**Background**

Households with pets and long hair want their floors vacuumed and wiped daily without attending to it. Small robot vacuums do this, but someone must empty them after each run. We need a robot vacuum that also mops, with a dock that charges it and empties it. It sells in Europe at a middle price, so cost counts in every piece, but looks and quiet running count too.

We make household appliances on our own lines. We have toolmaking, presses, moulding, metal finishing, electronics and final assembly, and the usual suppliers of motors, cells, castings, textiles and sensors.

**Goals**

- 300,000 sets a year.
- Clean hard floors and carpet at 0.3 m/s or more, and cross 20 mm thresholds.
- At least 3,500 Pa of suction with the inlet blocked.
- 2.5 hours of cleaning on a charge; recharged within 8 hours.
- Find its way in the dark, with walls up to 7 m off.
- Carry at least 300 ml of dirt and 130 ml of water.
- The dock takes at least eight full loads before anyone handles dirt, and that dirt stays enclosed.

**Constraints**

- The robot passes between chair legs 400 mm apart and under furniture 110 mm high.
- Dock and parked robot fit a space 400 mm wide, 500 mm deep and 550 mm high.
- Both together weigh under 8.5 kg.
- European sockets, 230 V, at most 1,000 W; EN 60335-1 and EN 60335-2-2.
- The emptying machinery can't run while the dock is open.
- Indoors, 5 to 35 °C, with hair, grit and fine dust.
- The owner clears hair, dirt and water without tools, and clogs and the battery with a screwdriver.

---

**What the brief asks of the machine**

I allow 7.4 kg for the set, half of it for the robot: 3.7 kg, or 36 N. Three cases size the structure:

- Threshold: a 70 mm tyre on a 20 mm step has a lever of √(35² − 15²) = 31.6 mm. With 18 N on each tyre that is 0.57 N m.
- Ramp: the wheels' tracks rise at 9° at most. 36 N × sin 9° is 5.6 N, or 0.10 N m at each wheel.
- Blocked emptying way: the dock's blower can pull about 20 kPa, which loads every wall on the way from the robot to it.

**1. Park the robot inside the tower's foot**

A tower behind the robot would need 354 + 192 = 546 mm, over the 500 allowed. So the tower has a recess for the robot's nose, and the dust bag, blower and power supply sit above it. Tower and parked robot then take 456 mm. The robot stands 6° nose up, which makes room under the ramp for air channels while the front lip stays 3 mm high.

**2. Blow through the robot's bin, not only suck**

With one suction port, air would enter the bin by its inlet, which ends 41 mm left of centre. The bin's left end, nearly 50 mm long, would get no stream. I use two ports, 62 mm either side of centre. The blower's air comes in on the left and leaves with the dirt on the right, through a 40 mm pipe to a 4 litre bag. Rubber leaves close the bin's ports, and a magnet holds the inward one shut while the robot cleans.

Thin rubber boots on the ramp duck under the passing brush and press on the ports by 1.5 mm. The dock's ports are 36 × 14 mm against the robot's 40 × 18 mm, so parking may be 2 mm off. Kerbs lead each tyre to within 1.2 mm.

**3. See from a turret**

A ceiling camera would save the turret's 17 mm, but fails in the dark. A spinning lidar with 8 m reach scans at 86 mm, and the robot is 97 mm high. Its cap slides 2 mm onto a switch if it meets low furniture. A line laser module behind the front window sees what lies below the scan.

**4. Wheels that follow the floor**

The belly clears the floor by 10 mm, so on a threshold fixed wheels would hang free. Each gearbox is therefore a swing arm, pivoted 72 mm ahead of the axle, and drops 28 mm. A spring pulls with 15 N at a lever of 37 mm: 15 × 37/72 = 7.7 N at the tyre.

The motor gives 4.5 mN m at 6,000 rpm. Two 4:1 stages would yield 4.5 × 16 × 0.81 = 58 mN m continuous and about 0.2 N m at peak, too little for the threshold. A third stage of 41 to 11 teeth brings 59.6:1 and 0.20 N m continuous. A current limit of 0.85 A sets the peak at 0.7 N m.

- Last gear pair: 0.7 N m / 15.4 mm = 46 N on a 5.2 mm face, about 36 MPa in the teeth. That is why this stage has module 0.75 and shifted teeth; the others have 0.6.
- Output bush: 18 N on the overhung tyre gives about 27 N, and the peak tooth force up to 29 N more: 56 / (8 × 6) = 1.2 MPa.

**5. A brush that floats, and air that doesn't leak**

The 40 mm roller is 157 mm long and turns at 8,400 / 6 = 1,400 rpm. Its frame rides on two skids, so the floor always bends the blades by 1.5 mm; it can sink 2 mm and rise 4.6 mm. A soft rubber bellows joins the moving frame to a fixed plate, so the foam on the bin doesn't rub as the brush floats. From the bin, air passes a pleated filter, the 4,000 Pa fan and a rear grille.

The side brush reaches 80 mm from a hub near the front right edge. Its stiff arms stop at 46 mm, to clear the dropped wheel's gear case.

**6. Hold the dock together against its own suction**

20 kPa on the bag chamber's opening, about 32,000 mm², is some 640 N. The chamber has 3 mm walls. The lid has ribs every 20 mm, 9 mm deep, and lands on a solid rim before its foam is crushed. One rib with its strip of lid carries 0.4 N/mm over 160 mm: 1,280 N mm, about 28 MPa at the rib's edge. Near its ends, where the rib is only 3.3 mm deep, it is about 33 MPa. ABS yields near 40 MPa, which leaves too little for the notch where the rib steps down: the step must become a slope.

A magnetic switch under the lid, a lever switch under the bag's collar and one above each of the two screwed covers underneath are in series, so the blower stays off with the lid or a cover open, or no bag. With the lid's and the bag's switches alone, it could run on an open dirt channel. Each cover has a bevelled finger, which pushes its switch's lever aside as the cover goes on.

**7. Materials and processes for 300,000 a year**

- Injection moulding for housings and gears. PC-ABS for chassis, deck and gear cases; ABS for ducts, ramp and wheels, with flame-retardant ABS for the tower's shells; clear PC where the owner must see dirt. Walls are mostly 1.6 to 3 mm, with draft.
- The grille's 690 holes run parallel, so one slide forms them all.
- Gears pair acetal with PA6 in most meshes; the side brush's two slower stages run acetal on acetal.
- Moulded natural rubber for tyres and blades; EPDM for boots and bellows; silicone where water passes.
- Flat foam seals are die-cut, most of them pressed by 25 to 33%.
- Pipes are sawn from PVC tube. Charging contacts are stamped and formed.

**8. Bought parts and wiring**

Bought: motors, fan, blower, lidar, sensors, pump, filter, bag, power supply and a 14.4 V, 5.2 Ah battery. The robot's leads plug into the main board, but those of the bumper's and turret's switches go to the button board. Each wheel's lead leaves its motor about 30 mm from the arm's pivot, so it moves less than half as far as the wheel. The tower's leads have 160 mm of slack, to be plugged before it is lowered.

**Assembly**

1. Build gearboxes, wheel modules, brush module and caster.
2. Fit them to the chassis, then sensors, ducts, fan and pump.
3. Screw down the main board, plug the leads, mount the lidar.
4. Set the bin in its well. Build the top aside, and screw it on from below through nine posts.
5. Add bumper, battery, bottom cover, side brush, roller, guard and tank.
6. Dock: fit seals, contacts, switches and board to the ramp; build the tower aside, plug it, lower it and screw it down; close the underside.

**Service**

- No tools: the bin lifts out under the lid, the tank slides out to the rear, and the brush guard unclips to free the roller.
- Screwdriver: the side brush has one screw. Behind it, the bottom cover's five screws free the battery. Eight screws open the dirt channel, and a rod then goes straight up the pipe.

**Check against the brief**

- Chair legs, 400 mm: met, 350 mm, or 360 with the side brush's soft tufts.
- Furniture, 110 mm: met, 97 mm; to be checked again with the taller bin that 300 ml of dirt needs.
- Dock space: met, 350 mm wide (360 with tufts), 456 mm deep plus about 25 for the cord's bend, 488 mm high with the lid shut. The open lid needs about 650 mm, so the dock is pulled out for a new bag.
- Mass, 8.5 kg: 7.4 kg estimated; to be weighed.
- Speed, 0.3 m/s: met, 90 rpm gives 0.33 m/s; deep carpet is to be tested. Cleaning carpet is missed with the mop on: its pad can't lift and would wet the carpet, so a lift has to be worked out.
- Threshold, 20 mm: torque suffices, 0.7 against 0.57 N m. Grip on a square edge, and the nose's climb on its skids, are to be tested.
- Suction, 3,500 Pa: the fan is rated at 4,000; leakage is to be tested.
- Run time, 2.5 h: missed at full suction. The battery holds 75 Wh, and the fan alone takes 36 W, which is 2.1 h. 2.5 h needs an average below 30 W, so on hard floors the controller throttles the fan to 12 W, or about 1,900 Pa. That leaves 18 W for everything else; whether it is enough is to be tested. On carpet at full suction the miss stays open: the fan alone needs 36 × 2.5 = 90 Wh, so the battery must grow, or the buyer must say whether 2.5 h may count on hard floors only.
- Recharge, 8 h: 5.2 Ah / 0.9 A = 5.8 h plus the final taper; to be tested.
- Dark rooms, 7 m: met by the lidar's 8 m rating.
- Dirt, 300 ml: missed if the dirt settles level. The bin has room for about 360 ml beside the filter, but its inlet ends only 15 mm above the bin's floor: 79 cm² × 1.5 cm is about 120 ml. The inlet must lead up inside the bin and open above the 300 ml level; that takes room too, so bin and robot must grow taller, and whether the 110 − 97 = 13 mm left under furniture are enough has to be worked out. How much it takes before dirt blocks the inlet or buries the filter is to be tested.
- Water, 130 ml: met, about 150 ml, of which the pump reaches some 140.
- Eight loads: not shown. 4 / 0.36 = 11, but only about 2.9 litres lie below the bag's inlet, which is barely 8, and fine dust may clog it sooner; a trial with full loads must show whether the inlet has to move up. Whether the bag keeps its dirt in while it is changed is to be tested.
- Power, 1,000 W: met by the ratings, even if the robot charges while the blower runs. The blower takes 950 W and the 20 W supply draws about 24 W, 974 W in all. The motor's maker has to confirm that its tolerance stays within the other 26 W. A 1,000 W blower would miss the limit by about 2%; the smaller one costs some suction. EN 60335 is to be tested.
- Off when open: met. The lid and the two screwed covers underneath each hold a switch closed, and these are in series.
- Tool-free care: met for bin, tank and roller; missed for hair wound under the side brush, which needs its screw out. A snap fit must replace the screw; its grip against the pull of carpet has to be worked out. The caster is cleared in place.
- Screwdriver access to clogs and battery: met.
- Volume: not shown; cycle times and the number of moulds have to be worked out. Cost: not costed.
- Quiet running: fan, brush and blower are still to be measured.
- 5 to 35 °C, hair, grit and dust: to be tested on charging, gears and bearings.

Weak spots still open: the emptying seal depends on parking within 2 mm, which trials must show. The blower warms its own returning air, so some is let off through slots and its runs are limited; the heat is to be measured. The robot has no stop button; any key, a lifted wheel or a cliff stops the drives, which has to be checked against EN 60335.

**Changes that the model still needs**

The model that follows doesn't yet have the higher inlet in its taller bin, the snap-on side brush, the mop's lift, the sloped steps in the dock lid's ribs or a larger battery. All of them hold up its release, the battery unless the buyer lets 2.5 h count on hard floors only.

design.py (build123d, millimetres) builds the pieces and their assembly, and ends with product, the parts list, where each made piece names the folder of its shop programs. Its other words: bodies: what moves as one, the first standing still; joins: how the copies of a body hold; joints: a tree, each at 0 in the pose drawn; stops: copies that meet at the end of a range; couples: gears, screws, belts and cables; followers: pushed along until they touch; springs: their two ends; cables: drawn only; order: each copy with the way it comes from, and how far; show: about six seconds of the product at work; bends: pressed aside as the other moves; limbs: a latch, tab or flap that bends as part of its piece; yearly: how many are made in a year; spec: the ratings, loads, sizes and flows of such a product; drives: what moves each axis. Part 1 of 4:

FILE: design.py
import math
from functools import cache

from build123d import *


# Robot pieces are drawn with x to its right, y forward and z up from the plane of the tyres; dock pieces stand on the floor.

# ---- Mouldings and screws
WALL, THIN, DRAFT = 2.2, 1.6, 0.6
BOSS, PILOT, CLEAR = 6.2, 2.3, 3.2  # for ST2.9 thread-forming screws
SMALL_BOSS, SMALL_PILOT, SMALL_CLEAR = 4.8, 1.7, 2.5  # for ST2.2

# ---- Robot, outside
R, TOP, HEIGHT = 175, 80, 97
SKIRT, RIM, RIM_R = 20, 79, 166
GAP, BUMPER_END = 8, 5  # the rear wall ends behind the axle, the bumper ahead of it
GLOSS_R, GLOSS = 165, 2
UNDER = TOP - GLOSS
SEAM, SEAM_GAP, JOG, JOG_X = 50.5, 1.1, 11, (115, 132)
TURRET, TURRET_R, TURRET_WELL, SCAN = (0, 53), 41, 47, (82.5, 89.5)
TURRET_POSTS = (-30, 90, 210)
BUTTON_Y, BUTTON_PITCH, BUTTON_STRIP = 123, 19, (60, 16)
BUTTONS = [(k * BUTTON_PITCH, BUTTON_Y) for k in (-1, 0, 1)]
GRILLE_ROWS, GRILLE_COLUMNS, GRILLE_Z, GRILLE_PITCH = 10, 69, 50, (3.7, 3.85)
NOTCH = 50  # finger notch behind the lid
SIDE_WINDOW = (56, 48, 20, 42)  # y, z, width, height
FRONT_WINDOW = (110, 22, 52)  # width, height, z
BUMP = 4  # bumper travel
LID_LINING = 1  # the lid is this much thicker inside its rim


def both(*points):
    """The points and their mirror images on the left."""
    return [(side * x, y) for x, y in points for side in (1, -1)]


def polar(r, angle, centre=(0, 0)):
    return centre[0] + r * math.cos(math.radians(angle)), centre[1] + r * math.sin(math.radians(angle))


def slope(angle):
    return math.tan(math.radians(angle))


# ---- Robot, inside
BELLY, PLATE, ROOF, DECK = 10, 21, 52, 73
FLOOR, HUMP, DECK_TOP, DECK_SEAT = PLATE + 3, ROOF + 2.5, DECK + 3, DECK + 2
DECK_R, NOSE_R = 165.2, 165  # the deck's rear; the chassis's front, about a centre that lies one bumper travel back
BAY = (-90.7, 90.7, -32.3, 56)
BATTERY, BATTERY_X, BATTERY_Y = (135, 38, 38), -3, 77.5
WELL = (-90.5, 90.5, -91.5, -34.5)
BIN, BIN_TOP = (-90, 90, -91, -35), 74
LATCH_X, LATCH_Y, LATCH_BITE, LATCH_OPEN = (-82, -42), (-96.9, -94.2), 1.6, 3.6  # tip and root, the two faces of its blade, its reach over the bin, its swing
SEAL_W, SEAL_T = 3, 4  # the foam frames, each pressed down to 2.9
THROAT, THROAT_Y = (-41, 29, 28, 41), (-32.5, -31.9, -30.3)  # x and z of the way from the roller into the bin; the throat plate's land, back and front
THROAT_X, THROAT_SCREWS = (-62, 50), [(-52.5, -26.3), (40.5, -26.3)]
BELLOWS_WALL, BELLOWS_FLANGE, BELLOWS_FOLD = 0.85, 2.2, 6.5
OUTLET = (-55, 35, 29, 44)  # x and z of the way from the filter to the fan
PORT_X, PORT_Y, PORT, PORT_Z = 62, -52, (40, 18), BELLY + 1
BOOT, BOOT_PRESS, BOOT_LEAN = (PORT[0] + 18, PORT[1] + 18), 1.5, 20
DOCK_PORT, VALVE_MAGNET = (36, 14), (-PORT_X, PORT_Y - 14.5)  # the dock's smaller ports stay sealed if the robot parks 2 mm off
POSTS, POST_TOP = both((138, -54), (118, -92), (82, 77), (34, 108)) + [(-66, -132)], 61
COVER_SCREWS = both((80, 65), (42, 134)) + [(19, 104)]
RIM_SCREWS = [polar(158.5, a) for a in (-10, -46, -108, -134, -170)]
CAP_SCREWS, CAP_EAR, CAP_TRAVEL = both((50, 53), (35, 90)), (70.8, 72.8), 2  # the turret's cap slides back onto a switch when it is hit
CAP_SPRING_X, CAP_SPRING_Y, CAP_SWITCH = 58, (26, 46), (-56, 68)
HINGE_X, HINGE_Y, HINGE_Z, LID_OPEN = 82, 64, 75, 98
NECKS, NECK_T, NECK_LEAD = (5.6, 10.6), 5, 0.7  # the lid's goosenecks: x from each hinge's middle, thickness, and the leg's place ahead of the pin
PANEL_SCREWS, PANEL_SEAT = both((24, 146), (112, 100), (HINGE_X, HINGE_Y - 8)), 69
BOARD, BOARD_Z, BOARD_T = (-66, 66, 30, 100), 56, 1.6
BOARD_SCREWS = both((61, 35), (61, 95))
BUTTON_BOARD, BUTTON_BOARD_Z, BUTTON_SCREWS = (68, 22), 66, both((29, BUTTON_Y))
BUTTON_PLUGS = {"main board": (11.5, BUTTON_Y + BUTTON_BOARD[1] / 2, 90),
                **{name: (x, BUTTON_Y - BUTTON_BOARD[1] / 2, -90) for name, x in (("right bumper", 24), ("left bumper", -24), ("turret", -12))}}
PLUGS = {  # the main board's sockets, one for each part: x and y of the mouth, and the way it faces
    **{name: (x, BOARD[3], 90) for name, x in (("left front", -48), ("battery", -17), ("line laser", -1), ("buttons", 11.5), ("pads", 23.5), ("right front", 44), ("side brush", 52.3))}, "wall": (BOARD[1], 83, 0),
    **{name: (x, BOARD[2], -90) for name, x in (("left wheel", -48), ("fan", -27.5), ("speaker", -15.5), ("left side", -7.7), ("lidar", 2.2), ("right side", 12), ("pump", 19.8), ("main brush", 28), ("right wheel", 48))}}
LIDAR_SCREWS, LIDAR_Z, LIDAR_MOTOR = both((38, 22), (38, 84)), 65, (0, 0)
BELT_Z, BELT_D, BELT_R = 70.6, 2, (31, 6.2)
STRIP_Z, STRIP_R, STRIP_PEGS = (19, 20.8), (158, 174.4), both((152, 18))
STRIP_SCREWS = [polar(170, a) for a in (4, 32, 61, 90, 119, 148, 176)]
BUMPER_SPRING_X, BUMPER_SPRING_Y, BUMPER_SPRING_Z = 56, (141, 161), 66
BUMPER_SWITCHES = both((88, 124))
FINGER = 4  # a finger meets its switch's lever this far from the middle
CLIFFS, CLIFF_TURNS, CLIFF, CLIFF_EAR = both((26, 150), (152, 1)), (0, 180, 90, 90), (16, 8), 12  # 28 mm ahead of the caster's tread, and outboard of each tyre's
PADS, PAD, PAD_T, PEDESTAL = both((28, 138)), 12, 0.4, (14.4, 16)
CASTER, CASTER_ROOF, CASTER_TOP, TRAIL, CASTER_D = (0, 128), 31, 42, 6, 20
EYE_Y, EYE_SCREWS, EYE_SEAT = 156, both((39, 147)), 40
WALL_SENSOR = (154.5, 33)
FAN, FAN_R, FAN_Z, DUCT_TOP = (-10, -132), 35, 47.5, 46
FAN_SCREWS = [(-49, -112), (27, -152)]
DUCT_SCREWS = [(-62.5, -103), (-36, -152)]
EXHAUST = [(37, -97), (70, -97), (100, -130), (52, -158), (37, -128)]
EXHAUST_SCREWS, EXHAUST_TOP = [(84, -106.5), (43, -146)], 70
SPEAKER, PUMP, PUMP_SCREW = (-92, -120), (103, -88), (103, -73)
PUMP_PORTS = [(PUMP[0], PUMP[1] + k) for k in (-5.5, 5.5)]  # inlet and outlet
TANK_Y, TANK_X, TANK_R, TANK_Z, TANK_BEVEL = -72, 117, (144, 160), (3.8, 18.1, 19.7), 6  # holds 150 ml
MOP_R, MOP_T, DRIP_PITCH = 138, 5, 44  # the floor presses the pad's pile by 1.2
WING_Y, WING_Z, RAIL_Y, RAIL_GAP = -50, 16.7, (-61, -85), 0.2  # the tank slides in from the rear, with a wing on each rail
CLIP_X, CLIP_Y, CLIP_BARB, CLIP_BITE, CLIP_OPEN = (126.2, 129), (-58, -108), -78.8, 0.8, 3  # a clip's two faces, its root and tip, its barb's place and reach, and its swing

# Gearboxes are drawn with the output axis on z
MODULE, BACKLASH, PRESS = 0.6, 0.12, 0.08
PINION, WHEEL_TEETH, BRUSH_TEETH, IDLER_TEETH = 13, 52, 39, 26
FINAL_TEETH, FINAL_MODULE, FINAL_SHIFT = (41, 11), 0.75, 0.35  # the wheels' last stage: 36 MPa in the teeth at 0.7 N m
CASE_FLOOR, PIN_D, GEAR_W, FINAL_W, OUTPUT_Z, FINAL_Z = 1.8, 2, (4, 3), (5.6, 2.6), (2.4, 6.1), (2.1, 7.4)
PIN_Z, PIN_L, BRUSH_PIN_L, PIN_PLAY = 0.9, 14, 10, 0.2  # where the pins stand, their lengths, and their end play under the cover
PINION_W, PINION_STOP = 4.2, 0.6  # a pinion is pressed on until the step in its bore meets the shaft's end
NECK, LAND, BUSH_L, BUSH_STOP, RUNNING = 6.2, 1.6, 6, 0.8, 0.2  # a bush's seat is parallel over the land, and ends on a lip; the acetal journals' play


def train(angles, meshes):
    """The axes of a gear train, from the output back to the motor."""
    axes = [(0, 0)]
    for angle, (driven, driver, module) in zip(angles, meshes):
        axes.append(polar(module * (driven + driver) / 2, angle, axes[-1]))
    return axes


STAGE = (WHEEL_TEETH, PINION, MODULE)
WHEEL_ANGLES, WHEEL_MESHES = (18, -25, 28), [(*FINAL_TEETH, FINAL_MODULE), STAGE, STAGE]
SIDE_ANGLES, SIDE_MESHES = (161, 137, 169), [(BRUSH_TEETH, PINION, MODULE), STAGE, STAGE]
BRUSH_ANGLES, BRUSH_MESHES = (26, 13), [(BRUSH_TEETH, IDLER_TEETH, MODULE), STAGE]
WHEEL_AXES, SIDE_AXES, BRUSH_AXES = train(WHEEL_ANGLES, WHEEL_MESHES), train(SIDE_ANGLES, SIDE_MESHES), train(BRUSH_ANGLES, BRUSH_MESHES)
WHEEL_BOX = (tuple(zip(WHEEL_AXES, (18.6, 18.6, 18.6, 13.5))), 14.2, ((-14, -14), (34, 20), (54, -11)), ((2.2, FINAL_W), (6.8, GEAR_W)))  # lobes, depth, lid screws, each cluster's underside and widths
SIDE_BOX = (tuple(zip(SIDE_AXES, (14.7, 18.6, 18.6, 13.5))), 14.2, ((14, -7.5), (-11, 24), (-60.5, 12.7)), ((2.6, GEAR_W), (6.2, GEAR_W)))
BRUSH_BOX = (tuple(zip(BRUSH_AXES, (14.7, 18.6, 15))), 11, ((-15.8, 0), (41, -1.8), (48, 24.5)), ((2.6, GEAR_W),))
MOTORS = {"wheel": (24.4, 30.8, 2, 13.4, 6.4, 17), "side": (24.4, 18.3, 2, 5.6, 6.4, 17), "brush": (27.7, 37.8, 2.3, 9.4, 10, 16)}  # can, length, shaft, its length, boss, screw pitch

TYRE_D, TYRE_W, WHEEL_RIM, LUGS, TYRE_STRETCH = 70, 20, 60, 18, 1
ARM_X, AXLE_Z = 113, TYRE_D / 2
PIVOT, HORN, DROP = (72, -7), (75, 30), 22.5  # from the axle; the arm's swing
SPRING_X, SPRING_POST, SPRING_PEG = 101, 25, 4.2
TOE, TOE_Z = (1.6, 0.9), AXLE_Z + HORN[1] - 0.5  # keeps the spring's hook on its post: width and reach, and its top
HOUSING = [(93, -20.5), (109.4, -39), (136.6, -39), (136.6, 25), (149.2, 29), (149.2, 62), (145.6, 68.4), (136.6, 68.4), (136.6, 82.5), (93, 82.5)]
HOUSING_SCREWS, HOUSING_TOP = [(115, -44), (142, 0), (125, 87)], 72.4
BLISTER, BLISTER_TOP = (110.6, 136.1, -15.6, 15.6), 74.4  # clears the stretched tyre by 2.3
SIDE_BRUSH, SIDE_Z, SIDE_R, SIDE_TURN = (105, 99), 27, 80, 6
SIDE_EARS = [(-30.5, -12), (-50, 4.5)]
ROLLER_Y, ROLLER_D, ROLLER_X, CORE_D, TWIST = 2, 40, (-84.5, 72.5), 20, 60
BRUSH_BITE = 1.5  # the frame rides on its skids, with the blades bent this far by the floor
ROLLER_Z, BRUSH_X, FRAME_X, FRAME_Z = ROLLER_D / 2 - BRUSH_BITE, 75.5, -89.3, 5.5
FRAME_PIVOT, FLOAT, COVER_Y = (50, 24), (-2.5, 5.5), 35  # the roller follows the floor 2 mm down and 4.6 up
RUNNER_X, RUNNER_W, RUNNER_Y, RUNNER_Z = 20, 2.4, COVER_Y + 31, 4  # two runners lift the brush guard's lip over a threshold
BRUSH_EARS = [(-18.5, 18.5), (27, -10.3)]
GUARD_HOOKS = [(-50, 1), (20, 1), (-70, -1), (58, -1)]  # x, and front or rear

# ---- Dock
TILT, DOCKED = 6, (8.4, 23.4)  # the robot's slope, and y and z of the point between its tyres
TOWER_Y, TOWER_FOOT, TOWER_SEAM, TOWER_TOP, TOWER_DRAFT, SHELL = 182, 10, 266, 487, 0.52, 2.5
OVAL = ((142, 12), (68, 77), (382, 90))  # the top's quarter: radius and end angle of side, corner and front
RECESS_TOP, RECESS_SLOPE, RECESS_Y, RECESS_R, LINER_Y, BAND_Z = (93, 190), 28.5, 183, 34, 188, 72
SLIT, SLIT_Z = (13, 1.8), 430
DOCK_LID_INSET, DOCK_LID_TOP = 10.5, 488
RAMP_Y, RAMP_X, RAMP_R, RAMP_LIP, RAMP_KNEE = -128, (152, 145), 56, 3, -14
PAD_X, PAD_KNEE, RIB_PITCH, RIB_X = 108, -90, 9, (111, 142)
KERB, CHEEK = (2.5, 1.2), (140, 8)  # width and height of the ramp's edge; where it starts to sweep up to the tower, and how high
# inside
FOOT, SOLE, SHELF, RAMP_DECK = 1, 3, 42.5, 3
PIPE_D, PIPE_WALL, PIPE_Y, CHANNEL = 40, 1.8, 214, 44
PIPE_TOP, PIPE_GAP, PIPE_HOLE = 412, 2.9, 32  # each pipe's loose end presses a 4 mm foam ring down to the gap
PIPE_BORE, PIPE_SOCKET, FUNNEL = PIPE_D + 0.5, (PIPE_D + 5, 12), 1.5  # for pipe of 40 to 40.2; a socket's outside and depth
DUCT_COVER_SCREWS = [(PORT_X + side * (CHANNEL / 2 + 7.5), -35 + 81 * k) for k in range(4) for side in (1, -1)]
DUCT_GUSSETS, GUSSET = (105, 160, 184, 208), 9  # hold the dirt's channel open against the suction: their y, and their reach
MOP_BAY, GUIDE = (-66, 1.4), ((106, -45), (111.3, -8), (111.3, 24))  # the ramp falls away under the parked mop; a kerb leads each tyre to within 1.2 mm
TOWER_POSTS, POSTS_MEET = both((112, 205)) + [(24, 248)], 150
DOCK_BOARD, DOCK_BOARD_Z, DOCK_BOARD_SCREWS = (-35, 35, 203, 238.5), 52, both((30, 208), (30, 233.5))
DOCK_PLUGS, LEAD_WAY = {"supply": (15, 233.5), "contacts": (0, 233.5), "lamp": (-15, 233.5)}, (0, 245)
BEACONS, BEACON_SLIT, MASK = (-16, 0, 16), 1.4, (-25, 25, 191.8, 202.4)
LINER_SCREWS, LINER_LUGS, LUG_Z = both((92, 195.5)), both((32, 113), (90, 117)), 194
SOLE_SCREWS = both((124, 40), (124, 160), (97, 226), (20, 40))
FEET = both((85, -116), (125, -35), (70, 245))
COVER_SWITCHES, COVER_SWITCH_Z = both((28, 218.5)), 18  # over the duct cover and over the sole
COVER_FINGERS = [(x + FINGER, y + 6.3) for x, y in COVER_SWITCHES]  # where each cover's finger holds its switch's lever
BLOWER, BLOWER_Z, BLOWER_STEP, BLOWER_FLOOR = (-45, 200), 259, 220, 168
BLOWER_LEAD = (BLOWER[0] + 33, BLOWER[1] - 8)
BLOWER_VENTS = [(BLOWER[0] + 8 * k, BLOWER[1] - 26) for k in range(-1, 3)]
BLOWER_SCREWS = [polar(60, a, BLOWER) for a in (5, 135, 250)]
POWER, POWER_Z = (25, 101, 122, 172), 256
POWER_SCREWS = [(x, y) for x in (POWER[0] + 4, POWER[1] - 4) for y in (POWER[2] + 4, POWER[3] - 4)]
CHAMBER_FLOOR, CHAMBER_LEDGE, CHAMBER_INSET, CHAMBER_SCREWS = 272, 477, 17, [(-102, 160), (108, 182), (10, 128), (14, 226)]
CHAMBER_WALL, LID_RIBS = 3, range(-110, 111, 20)  # against the blower's 20 kPa when the way is blocked
CHAMBER_BED = CHAMBER_FLOOR + CHAMBER_WALL
DOCK_HINGE, DOCK_LID_OPEN, HINGE_BORE = (263, 484.5), 95, 2.95
KNUCKLE_W, LUG_W, KNUCKLE_PITCH, TAIL_STOP = 9.6, 3.2, 13.4, (5, 1.6)  # the last: length and half thickness of the knuckles' tails
KNUCKLES, HINGE_LUGS, HINGE_L = [k * KNUCKLE_PITCH for k in (-1.5, -0.5, 0.5, 1.5)], [k * KNUCKLE_PITCH for k in range(-2, 3)], 58
CONTACT_Y, CONTACT_Z, CONTACT_W, CONTACT_T = 168, 41.2, 7, 0.4
BAG_Y, BAG_INLET, MAGNET = 184.3, 436, (0, 117)
HOLDER_Y = BAG_Y + 2 + PIPE_GAP  # behind the bag's 2 mm collar and a foam ring
CATCH_X, CATCH_Y, CATCH_Z, CATCH_W, CATCH_BITE, CATCH_OPEN = 14, 100.6, 472, 7, 0.5, 6  # the lid's two catches: their keepers' face and lower edge, and their swing
KEEPER_LEAD = 0.9  # the bevel on which a catch's tip lands
CORD_X, CORD_D, CORD_NOTCH = -20, 5.6, 9.9

ORIGIN = [(0, 0)]
ADD, CUT = Mode.ADD, Mode.SUBTRACT
BASE = (Align.CENTER, Align.CENTER, Align.MIN)


# ---- Sketches and features that all pieces share
def polygon(points, r=0):
    area = sum(a[0] * b[1] - b[0] * a[1] for a, b in zip(points, [*points[1:], points[0]]))
    with BuildSketch() as sketch:
        Polygon(*(points if area > 0 else points[::-1]), align=None)
        if r:
            fillet(sketch.vertices(), r)
    return sketch.sketch


def rect(x0, x1, y0, y1, r=0, grow=0):
    (x0, x1), (y0, y1) = sorted((x0, x1)), sorted((y0, y1))
    return polygon([(x0 - grow, y0 - grow), (x1 + grow, y0 - grow), (x1 + grow, y1 + grow), (x0 - grow, y1 + grow)], r)


def rects(points, w, h, r=0):
    return [rect(x - w / 2, x + w / 2, y - h / 2, y + h / 2, r) for x, y in points]


def disc(centre, d):
    return Face(Wire.make_circle(d / 2, Plane((*centre, 0))))


def slot(a, b, width):
    with BuildSketch() as sketch:
        with Locations(((a[0] + b[0]) / 2, (a[1] + b[1]) / 2)):
            SlotCenterToCenter(math.dist(a, b), width, rotation=math.degrees(math.atan2(b[1] - a[1], b[0] - a[0])))
    return sketch.sketch


def merged(*sketches, less=(), within=None):
    with BuildSketch() as sketch:
        add(list(sketches))
        if less:
            add(list(less), mode=CUT)
        if within:
            add(within, mode=Mode.INTERSECT)
    return sketch.sketch


def inset(sketch, by):
    with BuildSketch() as smaller:
        add(sketch)
        offset(amount=-by, kind=Kind.INTERSECTION)
    return smaller.sketch


def link(a, ra, b, rb):
    """Two circles and the straight flanks between them."""
    way = math.degrees(math.atan2(b[1] - a[1], b[0] - a[0]))
    flank = math.degrees(math.acos((ra - rb) / math.dist(a, b)))
    with BuildSketch() as sketch:
        with BuildLine():
            ThreePointArc(polar(ra, way + flank, a), polar(ra, way + 180, a), polar(ra, way - flank, a))
            Line(polar(ra, way - flank, a), polar(rb, way - flank, b))
            ThreePointArc(polar(rb, way - flank, b), polar(rb, way, b), polar(rb, way + flank, b))
            Line(polar(rb, way + flank, b), polar(ra, way + flank, a))
        make_face()
    return sketch.sketch


def raised(sketches, start, end, draft=DRAFT, mode=ADD, plane=Plane.XY):
    """Extrudes from start to end along the plane's normal; the sides lean in toward the end."""
    faces = [face for sketch in (sketches if isinstance(sketches, list) else [sketches]) for face in sketch.faces()]
    faces = [face if face.normal_at().Z * (end - start) > 0 else -face for face in faces]
    return extrude([face.moved(plane.offset(start).location) for face in faces], abs(end - start), taper=draft, mode=mode)


def sunk(sketches, start, end, draft=DRAFT, plane=Plane.XY):
    return raised(sketches, start, end, draft, CUT, plane)


def pegs(points, start, end, d, draft=DRAFT, mode=ADD, plane=Plane.XY):
    return raised([disc(point, d) for point in points], start, end, draft, mode, plane)


def holes(points, start, end, d, draft=0, plane=Plane.XY):
    return pegs(points, start, end, d, draft, CUT, plane)


def bosses(points, root, tip, floor, d=BOSS, pilot=PILOT):
    """Screw bosses, cored from the tip down to the floor."""
    pegs(points, root, tip, d + 2 * abs(tip - root) * slope(DRAFT))
    holes(points, tip, floor, pilot)


def hollow_posts(points, root, tip, d, wall=1.8, hole=CLEAR):
    """Posts that are cored from the root; the screw lies inside and passes the tip."""
    wide = d + 2 * abs(tip - root) * slope(DRAFT)
    pegs(points, root, tip, wide)
    holes(points, root, tip - math.copysign(2, tip - root), wide - 2 * wall, DRAFT)
    holes(points, root, tip, hole)


def countersinks(points, face, d):
    """For screws that go in from below."""
    for point in points:
        turned([(0, face), (d, face), (d / 2, face + d / 2), (0, face + d / 2)], point, CUT)


def turned(profile, centre=(0, 0), mode=ADD):
    """Revolves (radius, z) points about an upright axis."""
    section = polygon(profile).moved(Location((*centre, 0)) * Plane.XZ.location)
    return revolve(section.faces(), Axis((*centre, 0), (0, 0, 1)), mode=mode)


def lead_ins(points, face, d, depth):
    """Chamfers the mouths of upright holes; the depth's sign says which way they run."""
    for point in points:
        turned([(0, face), (d / 2 + abs(depth), face), (d / 2 - 0.1, face + depth + math.copysign(0.1, depth)), (0, face + depth + math.copysign(0.1, depth))], point, CUT)


SIDEWAYS = Plane.YZ  # sketches in (y, z), along x
FORWARD = Plane(origin=(0, 0, 0), x_dir=(0, 0, 1), z_dir=(0, 1, 0))  # sketches in (z, x), along y


def across(sketch, x0, x1, mode=ADD):
    return raised(sketch, x0, x1, 0, mode, SIDEWAYS)


def fins(outline, places, width, root, tip):
    """Ribs of one (y, z) outline at several x, with draft from the root to the tip."""
    for x in places:
        with BuildPart(mode=Mode.PRIVATE) as fin:
            across(polygon(outline), x - width, x + width)
            raised(rect(x - width / 2, x + width / 2, -300, 300), root, tip, mode=Mode.INTERSECT)
        add(fin.part)


def hook_windows(places):
    return [rect(x - 4.5, x + 4.5, y - way * 0.15, y + way * 1.8) for x, y, way in places]


def hooks(places, underside, catch):
    """Snap hooks (x, y, way) over a window for the steel that forms them. The barbs point along y and are ramped both ways, so that a pull frees them."""
    outline = [(0.1, underside + 0.5), (-1.75, underside + 0.5), (-1.3, catch + 3.2), (-0.4, catch + 3.2), (0.85, catch + 1.1), (0.85, catch + 0.7), (0.1, catch)]
    for x, y, way in places:
        with BuildPart(mode=Mode.PRIVATE) as hook:
            across(polygon([(y + way * u, z) for u, z in outline]), x - 5, x + 5)
            raised(rects([(x, y)], 8.2, 8), underside, catch + 4, mode=Mode.INTERSECT)
        add(hook.part)
    sunk(hook_windows(places), underside, catch)


# ---- Dock pieces
def ramp_z(y):
    """The plane on which the docked robot stands."""
    return DOCKED[1] + (y - DOCKED[0]) * slope(TILT)


def track_z(y):
    return ramp_z(y) if y > RAMP_KNEE else RAMP_LIP + (ramp_z(RAMP_KNEE) - RAMP_LIP) * (y - RAMP_Y) / (RAMP_KNEE - RAMP_Y)


def oval(z, by=0):
    """The tower's section at height z, set in by so much."""
    by += (TOWER_TOP - z) * slope(TOWER_DRAFT)
    (side, first), (corner, second), (front, _) = OVAL
    half = side - polar(side - corner, first)[0] + polar(front - corner, second)[0]
    centres = [(half - side, 0)]
    centres.append(polar(side - corner, first, centres[0]))
    centres.append(polar(corner - front, second, centres[1]))
    with BuildSketch() as sketch:
        with BuildLine():
            for sx, sy in ((1, 1), (-1, 1), (-1, -1), (1, -1)):
                spans = [(1, first, second)] + [(0, -first, first)] * (sy > 0) + [(2, second, 180 - second)] * (sx > 0)
                for k, a, b in spans:
                    points = [polar(OVAL[k][0] - by, angle, centres[k]) for angle in (a, (a + b) / 2, b)]
                    ThreePointArc(*[(sx * x, TOWER_Y + sy * y) for x, y in points])
        make_face()
    return sketch.sketch


def tower(top, bottom, by=0, mode=ADD):
    return raised(oval(top, by), top, bottom, TOWER_DRAFT, mode)


def recess(up=0, back=RECESS_Y):
    """The parking recess seen from the side: a sloping ceiling that rounds into the back wall."""
    ceiling = lambda y: RECESS_TOP[1] + up - (y - RECESS_TOP[0]) * slope(RECESS_SLOPE)
    lean = ceiling(back) * slope(DRAFT)
    with BuildSketch() as sketch:
        Polygon((60, 0), (back + lean, 0), (back, ceiling(back)), (60, ceiling(60)), align=None)
        fillet([v for v in sketch.vertices() if v.X > 100 and v.Y > 100], RECESS_R + up)
    return sketch.sketch


def ramp_plan(by=0):
    front, back = (x - by for x in RAMP_X)
    with BuildSketch() as sketch:
        Polygon((front, RAMP_Y + by), (back, RECESS_Y - by), (-back, RECESS_Y - by), (-front, RAMP_Y + by), align=None)
        fillet(sketch.vertices().group_by(Axis.Y)[0], RAMP_R - by)
        fillet(sketch.vertices().group_by(Axis.Y)[-1], 22 - by)
    return sketch.sketch


def plinth_plan(by=0):
    return merged(oval(SHELF, SHELL + 0.3 + by), within=rect(-150, 150, RECESS_Y - 12, 300))


def ramp_body(by=0):
    """The ramp with its raised middle and the plinth of the tower; set in by a wall, it is the room beneath."""
    deck = by * RAMP_DECK / SHELL
    tracks = [(RAMP_Y - 5, -5), (280, -5), (280, SHELF - by), (LINER_Y, SHELF - by)] + [(y, track_z(y) - deck) for y in (LINER_Y - 1, RAMP_KNEE, RAMP_Y - 5)]
    start, fall = MOP_BAY
    middle = [(RAMP_Y, -5), (0, -5), *[(y, ramp_z(y) - deck - drop) for y, drop in ((0, 0), (start, 0), (start - 4, fall), (PAD_KNEE, fall))], (RAMP_Y, RAMP_LIP - deck)]
    with BuildPart() as pad:
        raised(rect(-PAD_X - 1, PAD_X + 1, RAMP_Y + 0.5, 60, 50, -by), FOOT, 30, 8)
        across(polygon(middle), -160, 160, Mode.INTERSECT)
    with BuildPart() as body:
        raised([ramp_plan(by), plinth_plan(by)], FOOT, SHELF + 1, 1)
        across(polygon(tracks), -160, 160, Mode.INTERSECT)
        add(pad.part)
        roller = polar(ROLLER_Z, 90 + TILT, polar(ROLLER_Y, TILT, DOCKED))  # a trough, so that the parked blades take no set
        across(disc(roller, ROLLER_D + 0.4 + 2 * deck), ROLLER_X[0] - 3 - by, ROLLER_X[1] + 3 + by, CUT)
    return body.part


DOCK_PORTS = both((PORT_X, DOCKED[0] + PORT_Y * math.cos(math.radians(TILT))))
PIPES = both((PORT_X, PIPE_Y))
CONTACTS = both((PADS[0][0], CONTACT_Y))
CORD_HOLE = (CORD_X, 242)


def channels(grow=0):
    return [rect(x - CHANNEL / 2, x + CHANNEL / 2, y - PORT[1] / 2 - 2, PIPE_Y + PIPE_D / 2, 8 + grow, grow) for x, y in DOCK_PORTS]


def grip_rib(y, side):
    """A rib across a wheel's track; the first ones move in with the ramp's corner."""
    shift, z = max(0, RAMP_Y + 40 - y) ** 2 / 48, track_z(y)
    with BuildPart() as rib:
        across(polygon([(y - 1.2, z - 0.6), (y + 1.2, z - 0.6), (y + 0.5, z + 0.9), (y - 0.5, z + 0.9)]), *(side * (x - shift) for x in RIB_X))
    return rib.part


def chock(side):
    """A ridge behind the parked wheel; it holds three times the pull of the slope"""
    y = DOCKED[0] - 12.4
    with BuildPart() as ridge:
        across(polygon([(y + u, ramp_z(y + u) + v) for u, v in ((-3.4, -0.6), (-0.7, 2), (0, 2), (2.4, -0.6))]), *(side * x for x in RIB_X))
    return ridge.part


def guide(side):  # ramped at both ends, where the side brush's hub rides over it
    ends = (GUIDE[0][1] - 3, GUIDE[-1][1] + 3)
    with BuildPart() as kerb:
        raised(merged(*[slot((side * a[0], a[1]), (side * b[0], b[1]), 2.8) for a, b in zip(GUIDE, GUIDE[1:])]), 14, 32)
        across(polygon([(y, ramp_z(y) + up) for y, up in ((ends[0], -2.4), (RAMP_KNEE, -1), (ends[1], -1), (ends[1], 0.2), (ends[1] - 14, 4), (RAMP_KNEE - 14, 4), (ends[0], 0.2))]), -160, 160, Mode.INTERSECT)
    return kerb.part


def edge_kerb():
    """The raised edge of each track, which sweeps up where it meets the tower."""
    (width, high), (start, rise), first, last = KERB, CHEEK, RAMP_Y + 12, RECESS_Y - 4
    top = lambda y, up: (y, track_z(y) + high + up)
    with BuildSketch() as side:
        with BuildLine():
            Polyline(top(start, 0), top(RAMP_KNEE, 0), top(first + 14, 0), *[top(y, -high - 0.5) for y in (first, RAMP_KNEE, last)], top(last, rise))
            ThreePointArc(top(last, rise), top((start + last) / 2, rise / 4), top(start, 0))
        make_face()
    with BuildPart() as kerb:
        raised(ramp_plan(0.15), FOOT, SHELF + 12, 1)
        sunk(ramp_plan(width + 0.9), SHELF + 12, FOOT)
        across(side.sketch, -160, 160, Mode.INTERSECT)
    return kerb.part


def pipe_sockets(points, root, way):
    """Each has a funnel that finds the pipe's end."""
    outside, depth = PIPE_SOCKET
    mouth = root + way * depth
    pegs(points, root, mouth, outside)
    holes(points, mouth, root, PIPE_BORE + 0.05, DRAFT)
    lead_ins(points, mouth, PIPE_BORE, -way * FUNNEL)


def make_ramp():
    with BuildPart() as webs:  # air channels, ribs and screw bosses underneath
        raised(channels(1.2), SHELF, SOLE)
        ribs = [rect(x - 1.1, x + 1.1, -100, RECESS_Y) for x in (-124, 0, 124)] + [rect(-152, 152, y - 1.1, y + 1.1) for y in (8, 75, 135)]
        raised(ribs + rects([(PORT_X, y) for y in DUCT_GUSSETS], CHANNEL + 2 * GUSSET, WALL), SHELF, SOLE)
        pegs(SOLE_SCREWS + DUCT_COVER_SCREWS, SHELF, SOLE, BOSS + 0.6)
        sunk(channels(-0.9), SHELF, SOLE, 0)
        sunk(channels(), SOLE, SHELF)
        sunk(channels(1.8), SOLE, SOLE + 2, 0)
        sunk(merged(channels(3.8)[0], less=channels(1.2)[:1]), SOLE, SOLE + 3.2, 0)  # room for the duct's seal
        holes(SOLE_SCREWS + DUCT_COVER_SCREWS, SOLE, SOLE + 12, PILOT)
    with BuildPart() as mask:  # two slotted walls part the beacons into a left zone, a narrow middle beam and a right zone
        x0, x1, far, near = MASK
        middle, top = BEACONS[-1] / 2, DOCK_BOARD_Z + 9
        raised(rect(*MASK, 1), SHELF, top)
        sunk([rect(a + 0.7, b - 0.7, far + 1.7, near - 1.7) for a, b in ((x0 + 1, -middle), (-middle, middle), (middle, x1 - 1))], top, SHELF)
        windows = [rect(side * (BEACONS[-1] - BEACON_SLIT / 2), side * (x1 - 2.5), far - 1, far + 3) for side in (1, -1)]
        sunk(rects([(x, near) for x in BEACONS] + [(0, far)], BEACON_SLIT, 6) + windows, top, top - 8)
    with BuildPart() as part:
        add(ramp_body())
        add(ramp_body(SHELL) - webs.part, mode=CUT)
        add([grip_rib(y, side) for y in range(RAMP_Y + 11, RAMP_KNEE + 2, RIB_PITCH) for side in (1, -1)] + [chock(1), chock(-1)])
        add([guide(1), guide(-1), edge_kerb(), mask.part])
        pegs(FEET[:2], RAMP_LIP, FOOT, 13, 0)
        sunk(rects([(x, y + 3) for x, y in DOCK_PORTS], PORT[0], 24, 7), SOLE, 25, 0)  # the way is 13 mm at least, more than the bin's port
        pipe_sockets(PIPES, SHELF, 1)
        holes(PIPES, SHELF - SHELL, SHELF, PIPE_HOLE)
        hollow_posts(TOWER_POSTS, SHELF - SHELL, POSTS_MEET, 15, WALL)
        bosses(DOCK_BOARD_SCREWS, SHELF, DOCK_BOARD_Z, SHELF)
        holes(LINER_SCREWS, SHELF - SHELL, SHELF, CLEAR)
        raised(rects([(x, y + 1) for x, y in CONTACTS], 10, 14, 1), CONTACT_Z - 2.4, CONTACT_Z, 0)  # seats of the charging contacts
        pegs(CONTACTS, CONTACT_Z - 1, CONTACT_Z - 10, BOSS)
        holes(CONTACTS, CONTACT_Z, CONTACT_Z - 10, PILOT)
        holes([(x, y + 9) for x, y in CONTACTS], SHELF - 6, SHELF + 1, 6.4)
        holes([LEAD_WAY], SHELF - SHELL, SHELF, 9)
        studs = [(x + k * 3.25, y) for x, y in COVER_SWITCHES for k in (1, -1)]  # carry the covers' switches
        pegs(studs, SHELF - 1, COVER_SWITCH_Z + 5.8, 4.6)
        pegs(studs, COVER_SWITCH_Z + 5.8, COVER_SWITCH_Z + 0.3, 2.08, 0)
        holes([CORD_HOLE], SHELF - SHELL, SHELF, 12)
        sunk(rect(CORD_X - 4.1, CORD_X + 4.1, 258, 275), FOOT, CORD_NOTCH)  # notch for the cord
    return part.part


def make_channel_cover():  # welded under the channel for filtered air
    with BuildPart() as part:
        raised(channels(1.5)[0].moved(Pos(-PORT_X, 0)), SOLE + 0.2, SOLE + 2, 0)
    return part.part


def cover_finger(point):
    """Rises from a screwed cover, and pushes its switch's lever aside with a bevel."""
    (x, y), z = point, COVER_SWITCH_Z
    fins([(y - 0.2, SOLE - 1), (y, z + 0.5), (y, z + 3.5), (y + 1.8, z + 6.5), (y + 2.2, z + 6.5), (y + 2.4, SOLE - 1)], [x], 5, SOLE - 1, z + 6.5)


def duct_cover_plan(grow=0):
    x, y = COVER_FINGERS[0]
    tabs = [*DUCT_COVER_SCREWS, (x, y + 1.2)]  # the last one carries the finger
    return merged(channels(3.6 + grow)[0], *[slot((PORT_X, v), (u, v), 9 + 2 * grow) for u, v in tabs])


def make_duct_cover():  # clear, and screwed under the dirt's channel: with it off, a rod goes straight up the pipe
    with BuildPart() as part:
        raised(duct_cover_plan(), FOOT, SOLE, 0)
        cover_finger(COVER_FINGERS[0])
        holes(DUCT_COVER_SCREWS, FOOT, SOLE, CLEAR)
        countersinks(DUCT_COVER_SCREWS, FOOT, 3)
    return part.part


def make_duct_seal():  # the channel's wall presses it from 3 to 2 mm
    with BuildPart() as part:
        raised(channels(3.4)[0], 0, 3, 0)
        sunk(channels(-0.8)[0], 0, 3, 0)
    return part.part


def make_sole():  # covers the screws and the leads
    with BuildPart() as part:
        plan = merged(ramp_plan(SHELL + 0.3), plinth_plan(SHELL + 0.3), less=[duct_cover_plan(0.3)], within=rect(-160, 160, -76, 300))
        raised(plan, FOOT, SOLE, 0)
        cover_finger(COVER_FINGERS[1])
        holes(SOLE_SCREWS, FOOT, SOLE, CLEAR)
        countersinks(SOLE_SCREWS, FOOT, 3)
    return part.part


def boot(by=0):
    with BuildPart() as body:
        raised(rects(ORIGIN, BOOT[0] - 2 * by, BOOT[1] - 2 * by, 11 - by), 0, PORT_Z + BOOT_PRESS - by, BOOT_LEAN)
    return body.part


def make_port_seal():  # a thin boot that ducks under the passing brush, and springs up against the robot's port
    with BuildPart() as part:
        raised(rects(ORIGIN, BOOT[0] + 4, BOOT[1] + 4, 13), 0, 1, 0)
        add(boot())
        add(boot(1), mode=CUT)
        sunk(rects(ORIGIN, *DOCK_PORT, 4), 0, PORT_Z + BOOT_PRESS, 0)
    return part.part


VENTS = rects([(z, 20 + 6 * k) for z in (75, 235) for k in range(11)], 30, 3, 1.4)


def lug_plans(grow=0):
    return [rect(x - 6, x + 6, 80, y + 5, 0, grow) for x, y in LINER_LUGS]


def make_lower_shell():
    with BuildPart() as part:
        tower(TOWER_SEAM, TOWER_FOOT)
        chamfer(part.edges().group_by(Axis.Z)[-1], 0.3)
        tower(TOWER_SEAM, SHELF + WALL, SHELL, CUT)
        raised(oval(SHELF, SHELL - 0.5), TOWER_FOOT, SHELF, DRAFT, CUT)
        sunk([oval(SHELF, 9), rect(-129, 129, 100, 200)], SHELF, SHELF + WALL, 0)  # leaves a ledge that stands on the ramp
        sunk(merged(oval(SHELF + WALL, SHELL), within=rect(-150, 150, 100, 194)), SHELF, SHELF + WALL, 0)
        across(recess(), -160, 160, CUT)
        sunk(VENTS, 280, 255, 1, FORWARD)
        wall = oval(LUG_Z, SHELL - 0.6)  # gusseted lugs hold the liner's ceiling
        raised(merged(*lug_plans(), within=wall), LUG_Z, LUG_Z + SHELL, 0)
        raised(merged(*[rect(x + side * 4.2, x + side * 5.9, 80, y + 2) for x, y in LINER_LUGS for side in (1, -1)], within=wall), LUG_Z + SHELL, LUG_Z + 12)
        holes(LINER_LUGS, LUG_Z, LUG_Z + SHELL, CLEAR)
    return part.part


def make_liner():
    with BuildPart() as posts:  # screwed to the shell's lugs
        bosses(LINER_LUGS, LUG_Z - 20, LUG_Z, LUG_Z - 8)
        across(recess(5, LINER_Y + 1), -150, 150, CUT)
    with BuildPart() as part:
        across(merged(recess(4 + WALL / math.cos(math.radians(RECESS_SLOPE)), LINER_Y + WALL), less=[recess(4, LINER_Y)]), -150, 150)
        tower(LUG_Z, SHELF, SHELL + 0.15, Mode.INTERSECT)
        across(polygon([(LINER_Y - 1, SHELF), (LINER_Y + 1.8, SHELF), (LINER_Y + 1.5, BAND_Z), (LINER_Y - 1, BAND_Z)]), -150, 150, CUT)  # the beacons' window
        raised([rect(x - 4, x + 4, LINER_Y + 2, y + 4, 1) for x, y in LINER_SCREWS], SHELF, SHELF + 2, 0)  # feet
        bosses(LINER_SCREWS, SHELF + 2, SHELF + 9, SHELF)
        add(posts.part)
    return part.part


UPPER_FLOOR = TOWER_SEAM + SHELL
LAMP_HOLE = (0, 102)


def make_upper_shell():
    with BuildPart() as part:
        tower(TOWER_TOP, TOWER_SEAM)
        chamfer(part.edges().group_by(Axis.Z)[0], 0.3)
        fillet(part.edges().group_by(Axis.Z)[-1], 1)
        tower(TOWER_TOP, UPPER_FLOOR, SHELL, CUT)
        sunk(rect(SLIT_Z - SLIT[1] / 2, SLIT_Z + SLIT[1] / 2, -SLIT[0] / 2, SLIT[0] / 2, 0.8), 85, 98, 0, FORWARD)
        raised(oval(TOWER_SEAM, SHELL + 0.15), TOWER_SEAM, TOWER_SEAM - 6, 1)  # spigot
        sunk(oval(TOWER_SEAM, SHELL + 1.8), TOWER_SEAM - 6, TOWER_SEAM, 1)
        pegs(TOWER_POSTS, UPPER_FLOOR, POSTS_MEET + 8, 17.4)
        holes(TOWER_POSTS, UPPER_FLOOR, POSTS_MEET + 10.2, 13, DRAFT)
        bosses(TOWER_POSTS, POSTS_MEET + 8, POSTS_MEET, POSTS_MEET + 11)
        bosses(POWER_SCREWS, TOWER_SEAM, POWER_Z, TOWER_SEAM)
        for points, d in (([BLOWER], 60), (PIPES[:1], PIPE_D + 5.6), (BLOWER_SCREWS + CHAMBER_SCREWS, CLEAR)):
            holes(points, TOWER_SEAM, UPPER_FLOOR, d)
        sunk(rects([LAMP_HOLE], 13, 6, 1.5), TOWER_SEAM, UPPER_FLOOR, 0)  # passes the lamp's plug
    return part.part


SLIT_Y = oval(SLIT_Z).bounding_box().min.Y


def make_light_guide():
    with BuildPart() as part:
        raised(rect(-SLIT[1] / 2, SLIT[1] / 2, -SLIT[0] / 2, SLIT[0] / 2, 0.75, -0.04), SHELL + 0.1, 0.1, 0, plane=FORWARD)
        raised(rect(-4, 4, -9, 9, 1), SHELL + 0.1, SHELL + 1.7, 0, plane=FORWARD)  # flange
    return part.part


def chamber_body(by=0):
    """The bag chamber's outside: a cup, a ledge for the lid's seal and a rim that lines the tower's top."""
    with BuildPart() as body:
        tower(CHAMBER_LEDGE + 1, CHAMBER_FLOOR + by * CHAMBER_WALL / 2, CHAMBER_INSET + by * CHAMBER_WALL / 2)
        raised(oval(TOWER_TOP, SHELL + 0.1 + by * 0.7), TOWER_TOP - 0.4, CHAMBER_LEDGE - 2 + by, 4)
    return body.part


def tail_notches():
    return rects([(x, DOCK_HINGE[0] + 6) for x in KNUCKLES], KNUCKLE_PITCH - LUG_W + 0.3, 8)


def make_bag_chamber():
    y, z = DOCK_HINGE
    with BuildPart() as part:
        add(chamber_body())
        add(chamber_body(2), mode=CUT)
        pegs([BLOWER], CHAMBER_FLOOR, UPPER_FLOOR, 68)  # collar over the blower's inlet
        holes([BLOWER], UPPER_FLOOR, CHAMBER_FLOOR, 64, DRAFT)
        sunk([rect(BLOWER[0] + k * 8 - 2.8, BLOWER[0] + k * 8 + 2.8, BLOWER[1] - h, BLOWER[1] + h, 2) for k, h in zip(range(-3, 4), (15, 24, 28, 30, 28, 24, 15))], CHAMBER_FLOOR, CHAMBER_BED, 0)
        for root, mouth in ((CHAMBER_BED, CHAMBER_BED + 10), (CHAMBER_FLOOR, CHAMBER_FLOOR - 12)):  # each pipe stops on the floor between two sockets
            pegs(PIPES[:1], root, mouth, PIPE_D + 4.8)
            holes(PIPES[:1], mouth, root, PIPE_BORE, DRAFT)
            lead_ins(PIPES[:1], mouth, PIPE_BORE, math.copysign(1, root - mouth))
        holes(PIPES[:1], CHAMBER_FLOOR, CHAMBER_BED, PIPE_D - 2 * PIPE_WALL)
        pegs(CHAMBER_SCREWS, CHAMBER_BED, CHAMBER_FLOOR + 6, BOSS)
        bosses(CHAMBER_SCREWS, CHAMBER_FLOOR, UPPER_FLOOR, CHAMBER_FLOOR + 4.5)
        raised(oval(TOWER_TOP, DOCK_LID_INSET), CHAMBER_LEDGE, z - 2.9)  # the lid lands here under suction, before its seal is crushed
        sunk([oval(TOWER_TOP, DOCK_LID_INSET + 1.8), rect(-HINGE_L / 2 - 2, HINGE_L / 2 + 2, y - 8, y + 2)], z - 2.9, CHAMBER_LEDGE)
        raised(merged(*rects([(x, y + 2) for x in HINGE_LUGS], LUG_W, 10.4), within=oval(TOWER_TOP, SHELL + 1)), CHAMBER_LEDGE - 0.5, z + 3)  # hinge lugs and the lid's stop
        raised(rect(HINGE_LUGS[0], HINGE_LUGS[-1], y - 4.4, y - TAIL_STOP[1] - TAIL_STOP[0] * slope(DOCK_LID_OPEN - 90) + 0.03), CHAMBER_LEDGE - 0.5, z - 3.1)
        sunk(tail_notches(), TOWER_TOP, CHAMBER_LEDGE + 1.5)
        raised(rects(both((CATCH_X, CATCH_Y - 1)), CATCH_W + 3, 2), CHAMBER_LEDGE - 2, CATCH_Z, 0)  # keepers of the lid's catches
        sunk(rects(both((CATCH_X, CATCH_Y + 1.7)), CATCH_W + 1.5, 3.4), CHAMBER_LEDGE - 2, z, 0)
        lead_in = polygon([(CATCH_Y - KEEPER_LEAD, CHAMBER_LEDGE), (CATCH_Y, CHAMBER_LEDGE - KEEPER_LEAD), (CATCH_Y, CHAMBER_LEDGE)])
        for x in (CATCH_X, -CATCH_X):
            across(lead_in, x - (CATCH_W + 1.5) / 2, x + (CATCH_W + 1.5) / 2, CUT)
        holes([BAG_LEAD], CHAMBER_FLOOR, CHAMBER_BED, CLEAR)  # the bag switch's two cores are sealed in with glue
        holes([DOCK_HINGE], -HINGE_L / 2, 90, HINGE_BORE, plane=SIDEWAYS)
    return part.part


def hinge_notch():
    return rect(-HINGE_L / 2, HINGE_L / 2, DOCK_HINGE[0] - 4.8, DOCK_HINGE[0] + 8)


def make_dock_lid():
    y, z = DOCK_HINGE
    with BuildPart() as part:
        raised(oval(TOWER_TOP, DOCK_LID_INSET), z - 2.5, DOCK_LID_TOP, 2)
        fillet(part.edges().group_by(Axis.Z)[-1], 1)
        sunk(oval(TOWER_TOP, DOCK_LID_INSET + 2), z - 2.5, DOCK_LID_TOP - WALL, 2)
        raised(oval(TOWER_TOP, CHAMBER_INSET - 1.2), DOCK_LID_TOP - WALL, z - 3.8)  # rib that bears on the seal
        sunk(oval(TOWER_TOP, CHAMBER_INSET + 0.1), z - 3.8, DOCK_LID_TOP - WALL)
        ribs = merged(*rects([(x, TOWER_Y) for x in LID_RIBS], 1.5, 200), within=oval(TOWER_TOP, CHAMBER_INSET - 0.5))  # against the suction
        raised(ribs, DOCK_LID_TOP - WALL, z - 2)
        raised([rects([(rib.center().X, TOWER_Y)], 1.5, rib.size.Y - 20)[0] for rib in (face.bounding_box() for face in ribs.faces())], DOCK_LID_TOP - WALL, z - 7.7)
        raised(rects([(x, y - 26) for x in KNUCKLES], 1.6, 40), DOCK_LID_TOP - WALL, z - 2.3)
        sunk(hinge_notch(), z - 3, DOCK_LID_TOP, 0)
        pegs([MAGNET], DOCK_LID_TOP - WALL, z - 1.5, 10.6, 0)  # cup for the magnet
        holes([MAGNET], z - 1.5, DOCK_LID_TOP - WALL, 8.1)
        # two catches hold it down against its seal's 11 N; they are ramped both ways, and let go at about 12 N more
        catch = [(0.35, 11.5), (1.75, 11.5), (1.5, -3.2), (0.45, -3.2), (-CATCH_BITE, -0.8), (-CATCH_BITE, -0.5), (0.2, -0.02)]
        fins([(CATCH_Y + u, CATCH_Z + v) for u, v in catch], (CATCH_X, -CATCH_X), CATCH_W, z, CATCH_Z - 4)
        knuckle = merged(disc(DOCK_HINGE, 5.6), rect(y - 7.6, y, z - 2.5, z + 2.8), rect(y, y + TAIL_STOP[0], z - TAIL_STOP[1], z + TAIL_STOP[1]))
        for x in KNUCKLES:
            across(knuckle, x - KNUCKLE_W / 2, x + KNUCKLE_W / 2)
        holes([DOCK_HINGE], -90, 90, 3.2, plane=SIDEWAYS)
    return part.part


def make_lid_seal():
    with BuildPart() as part:
        raised(oval(TOWER_TOP, CHAMBER_INSET - 2.2), 0, 5, 0)
        sunk(oval(TOWER_TOP, CHAMBER_INSET + 2), 0, 5, 0)
    return part.part


def make_blower_housing():
    with BuildPart() as part:
        turned([(0, BLOWER_FLOOR), (46.5, BLOWER_FLOOR), (47.2, BLOWER_STEP), (54, BLOWER_STEP), (54.6, TOWER_SEAM), (52.4, TOWER_SEAM), (51.8, BLOWER_STEP + WALL), (45, BLOWER_STEP + WALL), (44.3, BLOWER_FLOOR + WALL), (0, BLOWER_FLOOR + WALL)], BLOWER)
        ears = [merged(slot(BLOWER, point, 11), less=[disc(BLOWER, 107)]) for point in BLOWER_SCREWS]
        raised(ears, TOWER_SEAM, TOWER_SEAM - WALL, 0)
        raised([merged(slot(BLOWER, point, 2), less=[disc(BLOWER, 107)]) for point in BLOWER_SCREWS], TOWER_SEAM - WALL, TOWER_SEAM - 9)
        pegs(BLOWER_SCREWS, TOWER_SEAM - WALL, TOWER_SEAM - 9, BOSS)
        holes(BLOWER_SCREWS, TOWER_SEAM, TOWER_SEAM - 9, PILOT)
        pipe_sockets(PIPES[1:], BLOWER_FLOOR, -1)
        # a third of the motor's air leaves here for the tower's vents, and as much fresh air comes in by the robot's brush
        sunk(rects(BLOWER_VENTS, 3, 18, 1.4), BLOWER_FLOOR, BLOWER_FLOOR + WALL, 0)
        holes(PIPES[1:], BLOWER_FLOOR, BLOWER_FLOOR + WALL, PIPE_HOLE)
        holes([BLOWER_LEAD], BLOWER_FLOOR, BLOWER_FLOOR + WALL, 6)
    return part.part


def make_blower_ring():  # pressed from 4.8 to 3.9 mm between the blower's fan cover and the housing
    with BuildPart() as part:
        turned([(41, 0), (52.4, 0), (52.4, 12), (47.6, 12), (47.6, 5), (41, 5)])
    return part.part


PIPE_LENGTHS = [BLOWER_FLOOR - SHELF - PIPE_GAP, CHAMBER_FLOOR - SHELF - PIPE_GAP, PIPE_TOP - CHAMBER_BED]


def make_pipe_seal():
    return sleeve(PIPE_D, 4, PIPE_HOLE)

def make_return_pipe():
    return sleeve(PIPE_D, PIPE_LENGTHS[0], PIPE_D - 2 * PIPE_WALL)


def make_suction_pipe():
    return sleeve(PIPE_D, PIPE_LENGTHS[1], PIPE_D - 2 * PIPE_WALL)


def make_riser_pipe():
    return sleeve(PIPE_D, PIPE_LENGTHS[2], PIPE_D - 2 * PIPE_WALL)


ELBOW_Z, HOLDER_Z = (PIPE_TOP - 12, BAG_INLET + 22), (BAG_INLET - 30, BAG_INLET + 26)
BAG_SWITCH, BAG_PRESS = (HOLDER_Y - 1.7, HOLDER_Z[0] - 4.3), 8  # y and z of the switch under the bag's collar, and how far the collar turns its lever
BAG_LEAD = (PORT_X, BAG_SWITCH[0] - 2.9)
HOLDER_TABS = [(BAG_INLET + z, PORT_X + side * 28.2) for z in (-18, 16) for side in (1, -1)]


def elbow_body():
    (low, high), r = ELBOW_Z, PIPE_D / 2
    with BuildPart() as body:
        turned([(0, low), (r + 2.3, low), (r + 2.3, PIPE_TOP + 2), (r + 1.2, PIPE_TOP + 4), (r + 1.2, high), (3, high + 2), (0, high + 2)], PIPES[0])
        pegs([(BAG_INLET, PORT_X)], HOLDER_Y, PIPE_Y, 39, 0, plane=FORWARD)
    return body.part


def elbow_bore():
    (low, high), r = ELBOW_Z, PIPE_D / 2
    with BuildPart() as bore:
        turned([(0, low), (r + 1, low), (r + 0.27, low + 1), (r + 0.15, PIPE_TOP), (r - 0.8, PIPE_TOP), (r - 1.3, high - 2), (3, high), (0, high)], PIPES[0])
    return bore.part


def make_elbow():  # turns the dirt into the bag
    with BuildPart() as part:
        add(elbow_body())
        add(elbow_bore(), mode=CUT)
        holes([(BAG_INLET, PORT_X)], HOLDER_Y, PIPE_Y, 35, DRAFT, FORWARD)
    return part.part


def make_bag_holder():  # the bag's collar slides down behind its tabs, onto a switch
    x, face, (low, high), (seat, z) = PORT_X, HOLDER_Y, HOLDER_Z, BAG_SWITCH
    with BuildPart() as part:
        raised(merged(rect(low, high, x - 34, x + 34, 3), rect(z - 4, high, x - 9, x + 9, 3)), face, face + 2, 0, plane=FORWARD)
        raised([rect(low, high - 2, x + side * 30.2, x + side * 32.3) for side in (1, -1)] + [rect(low, low + 2, x + side * 8, x + side * 31) for side in (1, -1)], face, BAG_Y, 1, plane=FORWARD)
        raised([rect(z - 6, z + 6, u - math.copysign(2.1, u - x), u + math.copysign(4, u - x)) for z, u in HOLDER_TABS], BAG_Y, BAG_Y - 1.8, 1, plane=FORWARD)
        sunk(rects(HOLDER_TABS, 12.6, 4.6), face + 2, BAG_Y, 2, FORWARD)
        holes([(BAG_INLET, x)], face, face + 2, 39.1, plane=FORWARD)
        switch = [(z, x + side * 3.25) for side in (1, -1)]
        pegs(switch, face, seat, 3.8, plane=FORWARD)
        pegs(switch, seat, seat - 5.5, 2.08, 0, plane=FORWARD)
    return part.part


def make_bag_seal():  # presses the bag's collar against the holder's tabs
    return sleeve(48, 4, 36)


def make_dock_filter():
    with BuildPart() as part:
        raised(rects([(0, 0)], 84, 80, 12), 0, 10, 0)
    return part.part


CONTACT_LEGS, CONTACT_BENDS = (19, 8.7, 6, 4), (45, -51, -30)  # from the foot back toward the robot's pad


def make_dock_contact():
    with BuildPart() as part:
        with BuildSketch(SIDEWAYS):
            with BuildLine():
                points, way = [(5, CONTACT_T / 2)], 180
                for leg, bend in zip(CONTACT_LEGS, (*CONTACT_BENDS, 0)):
                    points.append(polar(leg, way, points[-1]))
                    way -= bend
                FilletPolyline(*points, radius=1 + CONTACT_T / 2)
            trace(line_width=CONTACT_T)
        extrude(amount=CONTACT_W / 2, both=True)
        holes([(0, 0)], 0, CONTACT_T, CLEAR)
    return part.part


def board(outline, screws, more=(), hole=SMALL_CLEAR):
    with BuildPart() as part:
        raised(rect(*outline, 2), 0, BOARD_T, 0)
        holes(screws, 0, BOARD_T, hole)
        for point, d in more:
            holes([point], 0, BOARD_T, d)
    return part.part


def make_dock_board():
    return board(DOCK_BOARD, DOCK_BOARD_SCREWS, hole=CLEAR)


# ---- Robot: chassis and covers
def body_plan(rear, by=0):
    """A round rear, and a nose that leaves the bumper its travel."""
    return merged(merged(disc((0, 0), 2 * (rear - by)), within=rect(-R, R, -R, -GAP - by)), merged(disc((0, -BUMP), 2 * (NOSE_R - by)), within=rect(-R, R, -GAP - by, R)))


def mirrored(points):
    return [(-x, y) for x, y in points]


BATTERY_BAY = (BATTERY_X - BATTERY[0] / 2 - 0.8, BATTERY_X + BATTERY[0] / 2 + 0.8, BATTERY_Y - BATTERY[1] / 2 - 0.6, BATTERY_Y + BATTERY[1] / 2 + 0.6)
SIDE_SCREWS = [(SIDE_BRUSH[0] + x, SIDE_BRUSH[1] + y) for x, y in SIDE_EARS]
CLIFF_SCREWS = [polar(-CLIFF_EAR, turn, point) for point, turn in zip(CLIFFS, CLIFF_TURNS)]
PORTS = both((PORT_X, PORT_Y))
SEAT, WEB_TOP, ROOF_HOLE = 30, 52, (PLUGS["main brush"][0], 18)  # tops of the short bosses and of the webs; the way for the brush motor's plug
BATTERY_LEAD = (PLUGS["battery"][0] - 10.6, PLUGS["battery"][0] + 10.6, BATTERY_BAY[3] - 1, BATTERY_BAY[3] + 8)


def cradle(centre, d, mouth):
    """A round-ended notch for a pin, open toward the height of its mouth."""
    y, z = centre
    return merged(disc(centre, d), polygon([(y - d / 2, z), (y + d / 2, z), (y + d / 2 + 0.05, mouth), (y - d / 2 - 0.05, mouth)]))


def floated(point, angle):
    """y and z of a point of the brush frame when it has risen by that angle."""
    way = math.degrees(math.atan2(point[1] - FRAME_PIVOT[1], point[0] - FRAME_PIVOT[0]))
    return polar(math.dist(point, FRAME_PIVOT), way - angle, FRAME_PIVOT)


def rail_windows():
    """Over each rail's lip, with the notch for the clip's barb."""
    face, (front, rear) = CLIP_X[1] + 0.45, RAIL_Y
    return [merged(rect(side * (TANK_X + 0.5), side * face, front + 0.5, rear - 0.5), rect(side * CLIP_X[1], side * (face + 2.8), CLIP_BARB - 0.2, CLIP_BARB + 7)) for side in (1, -1)]
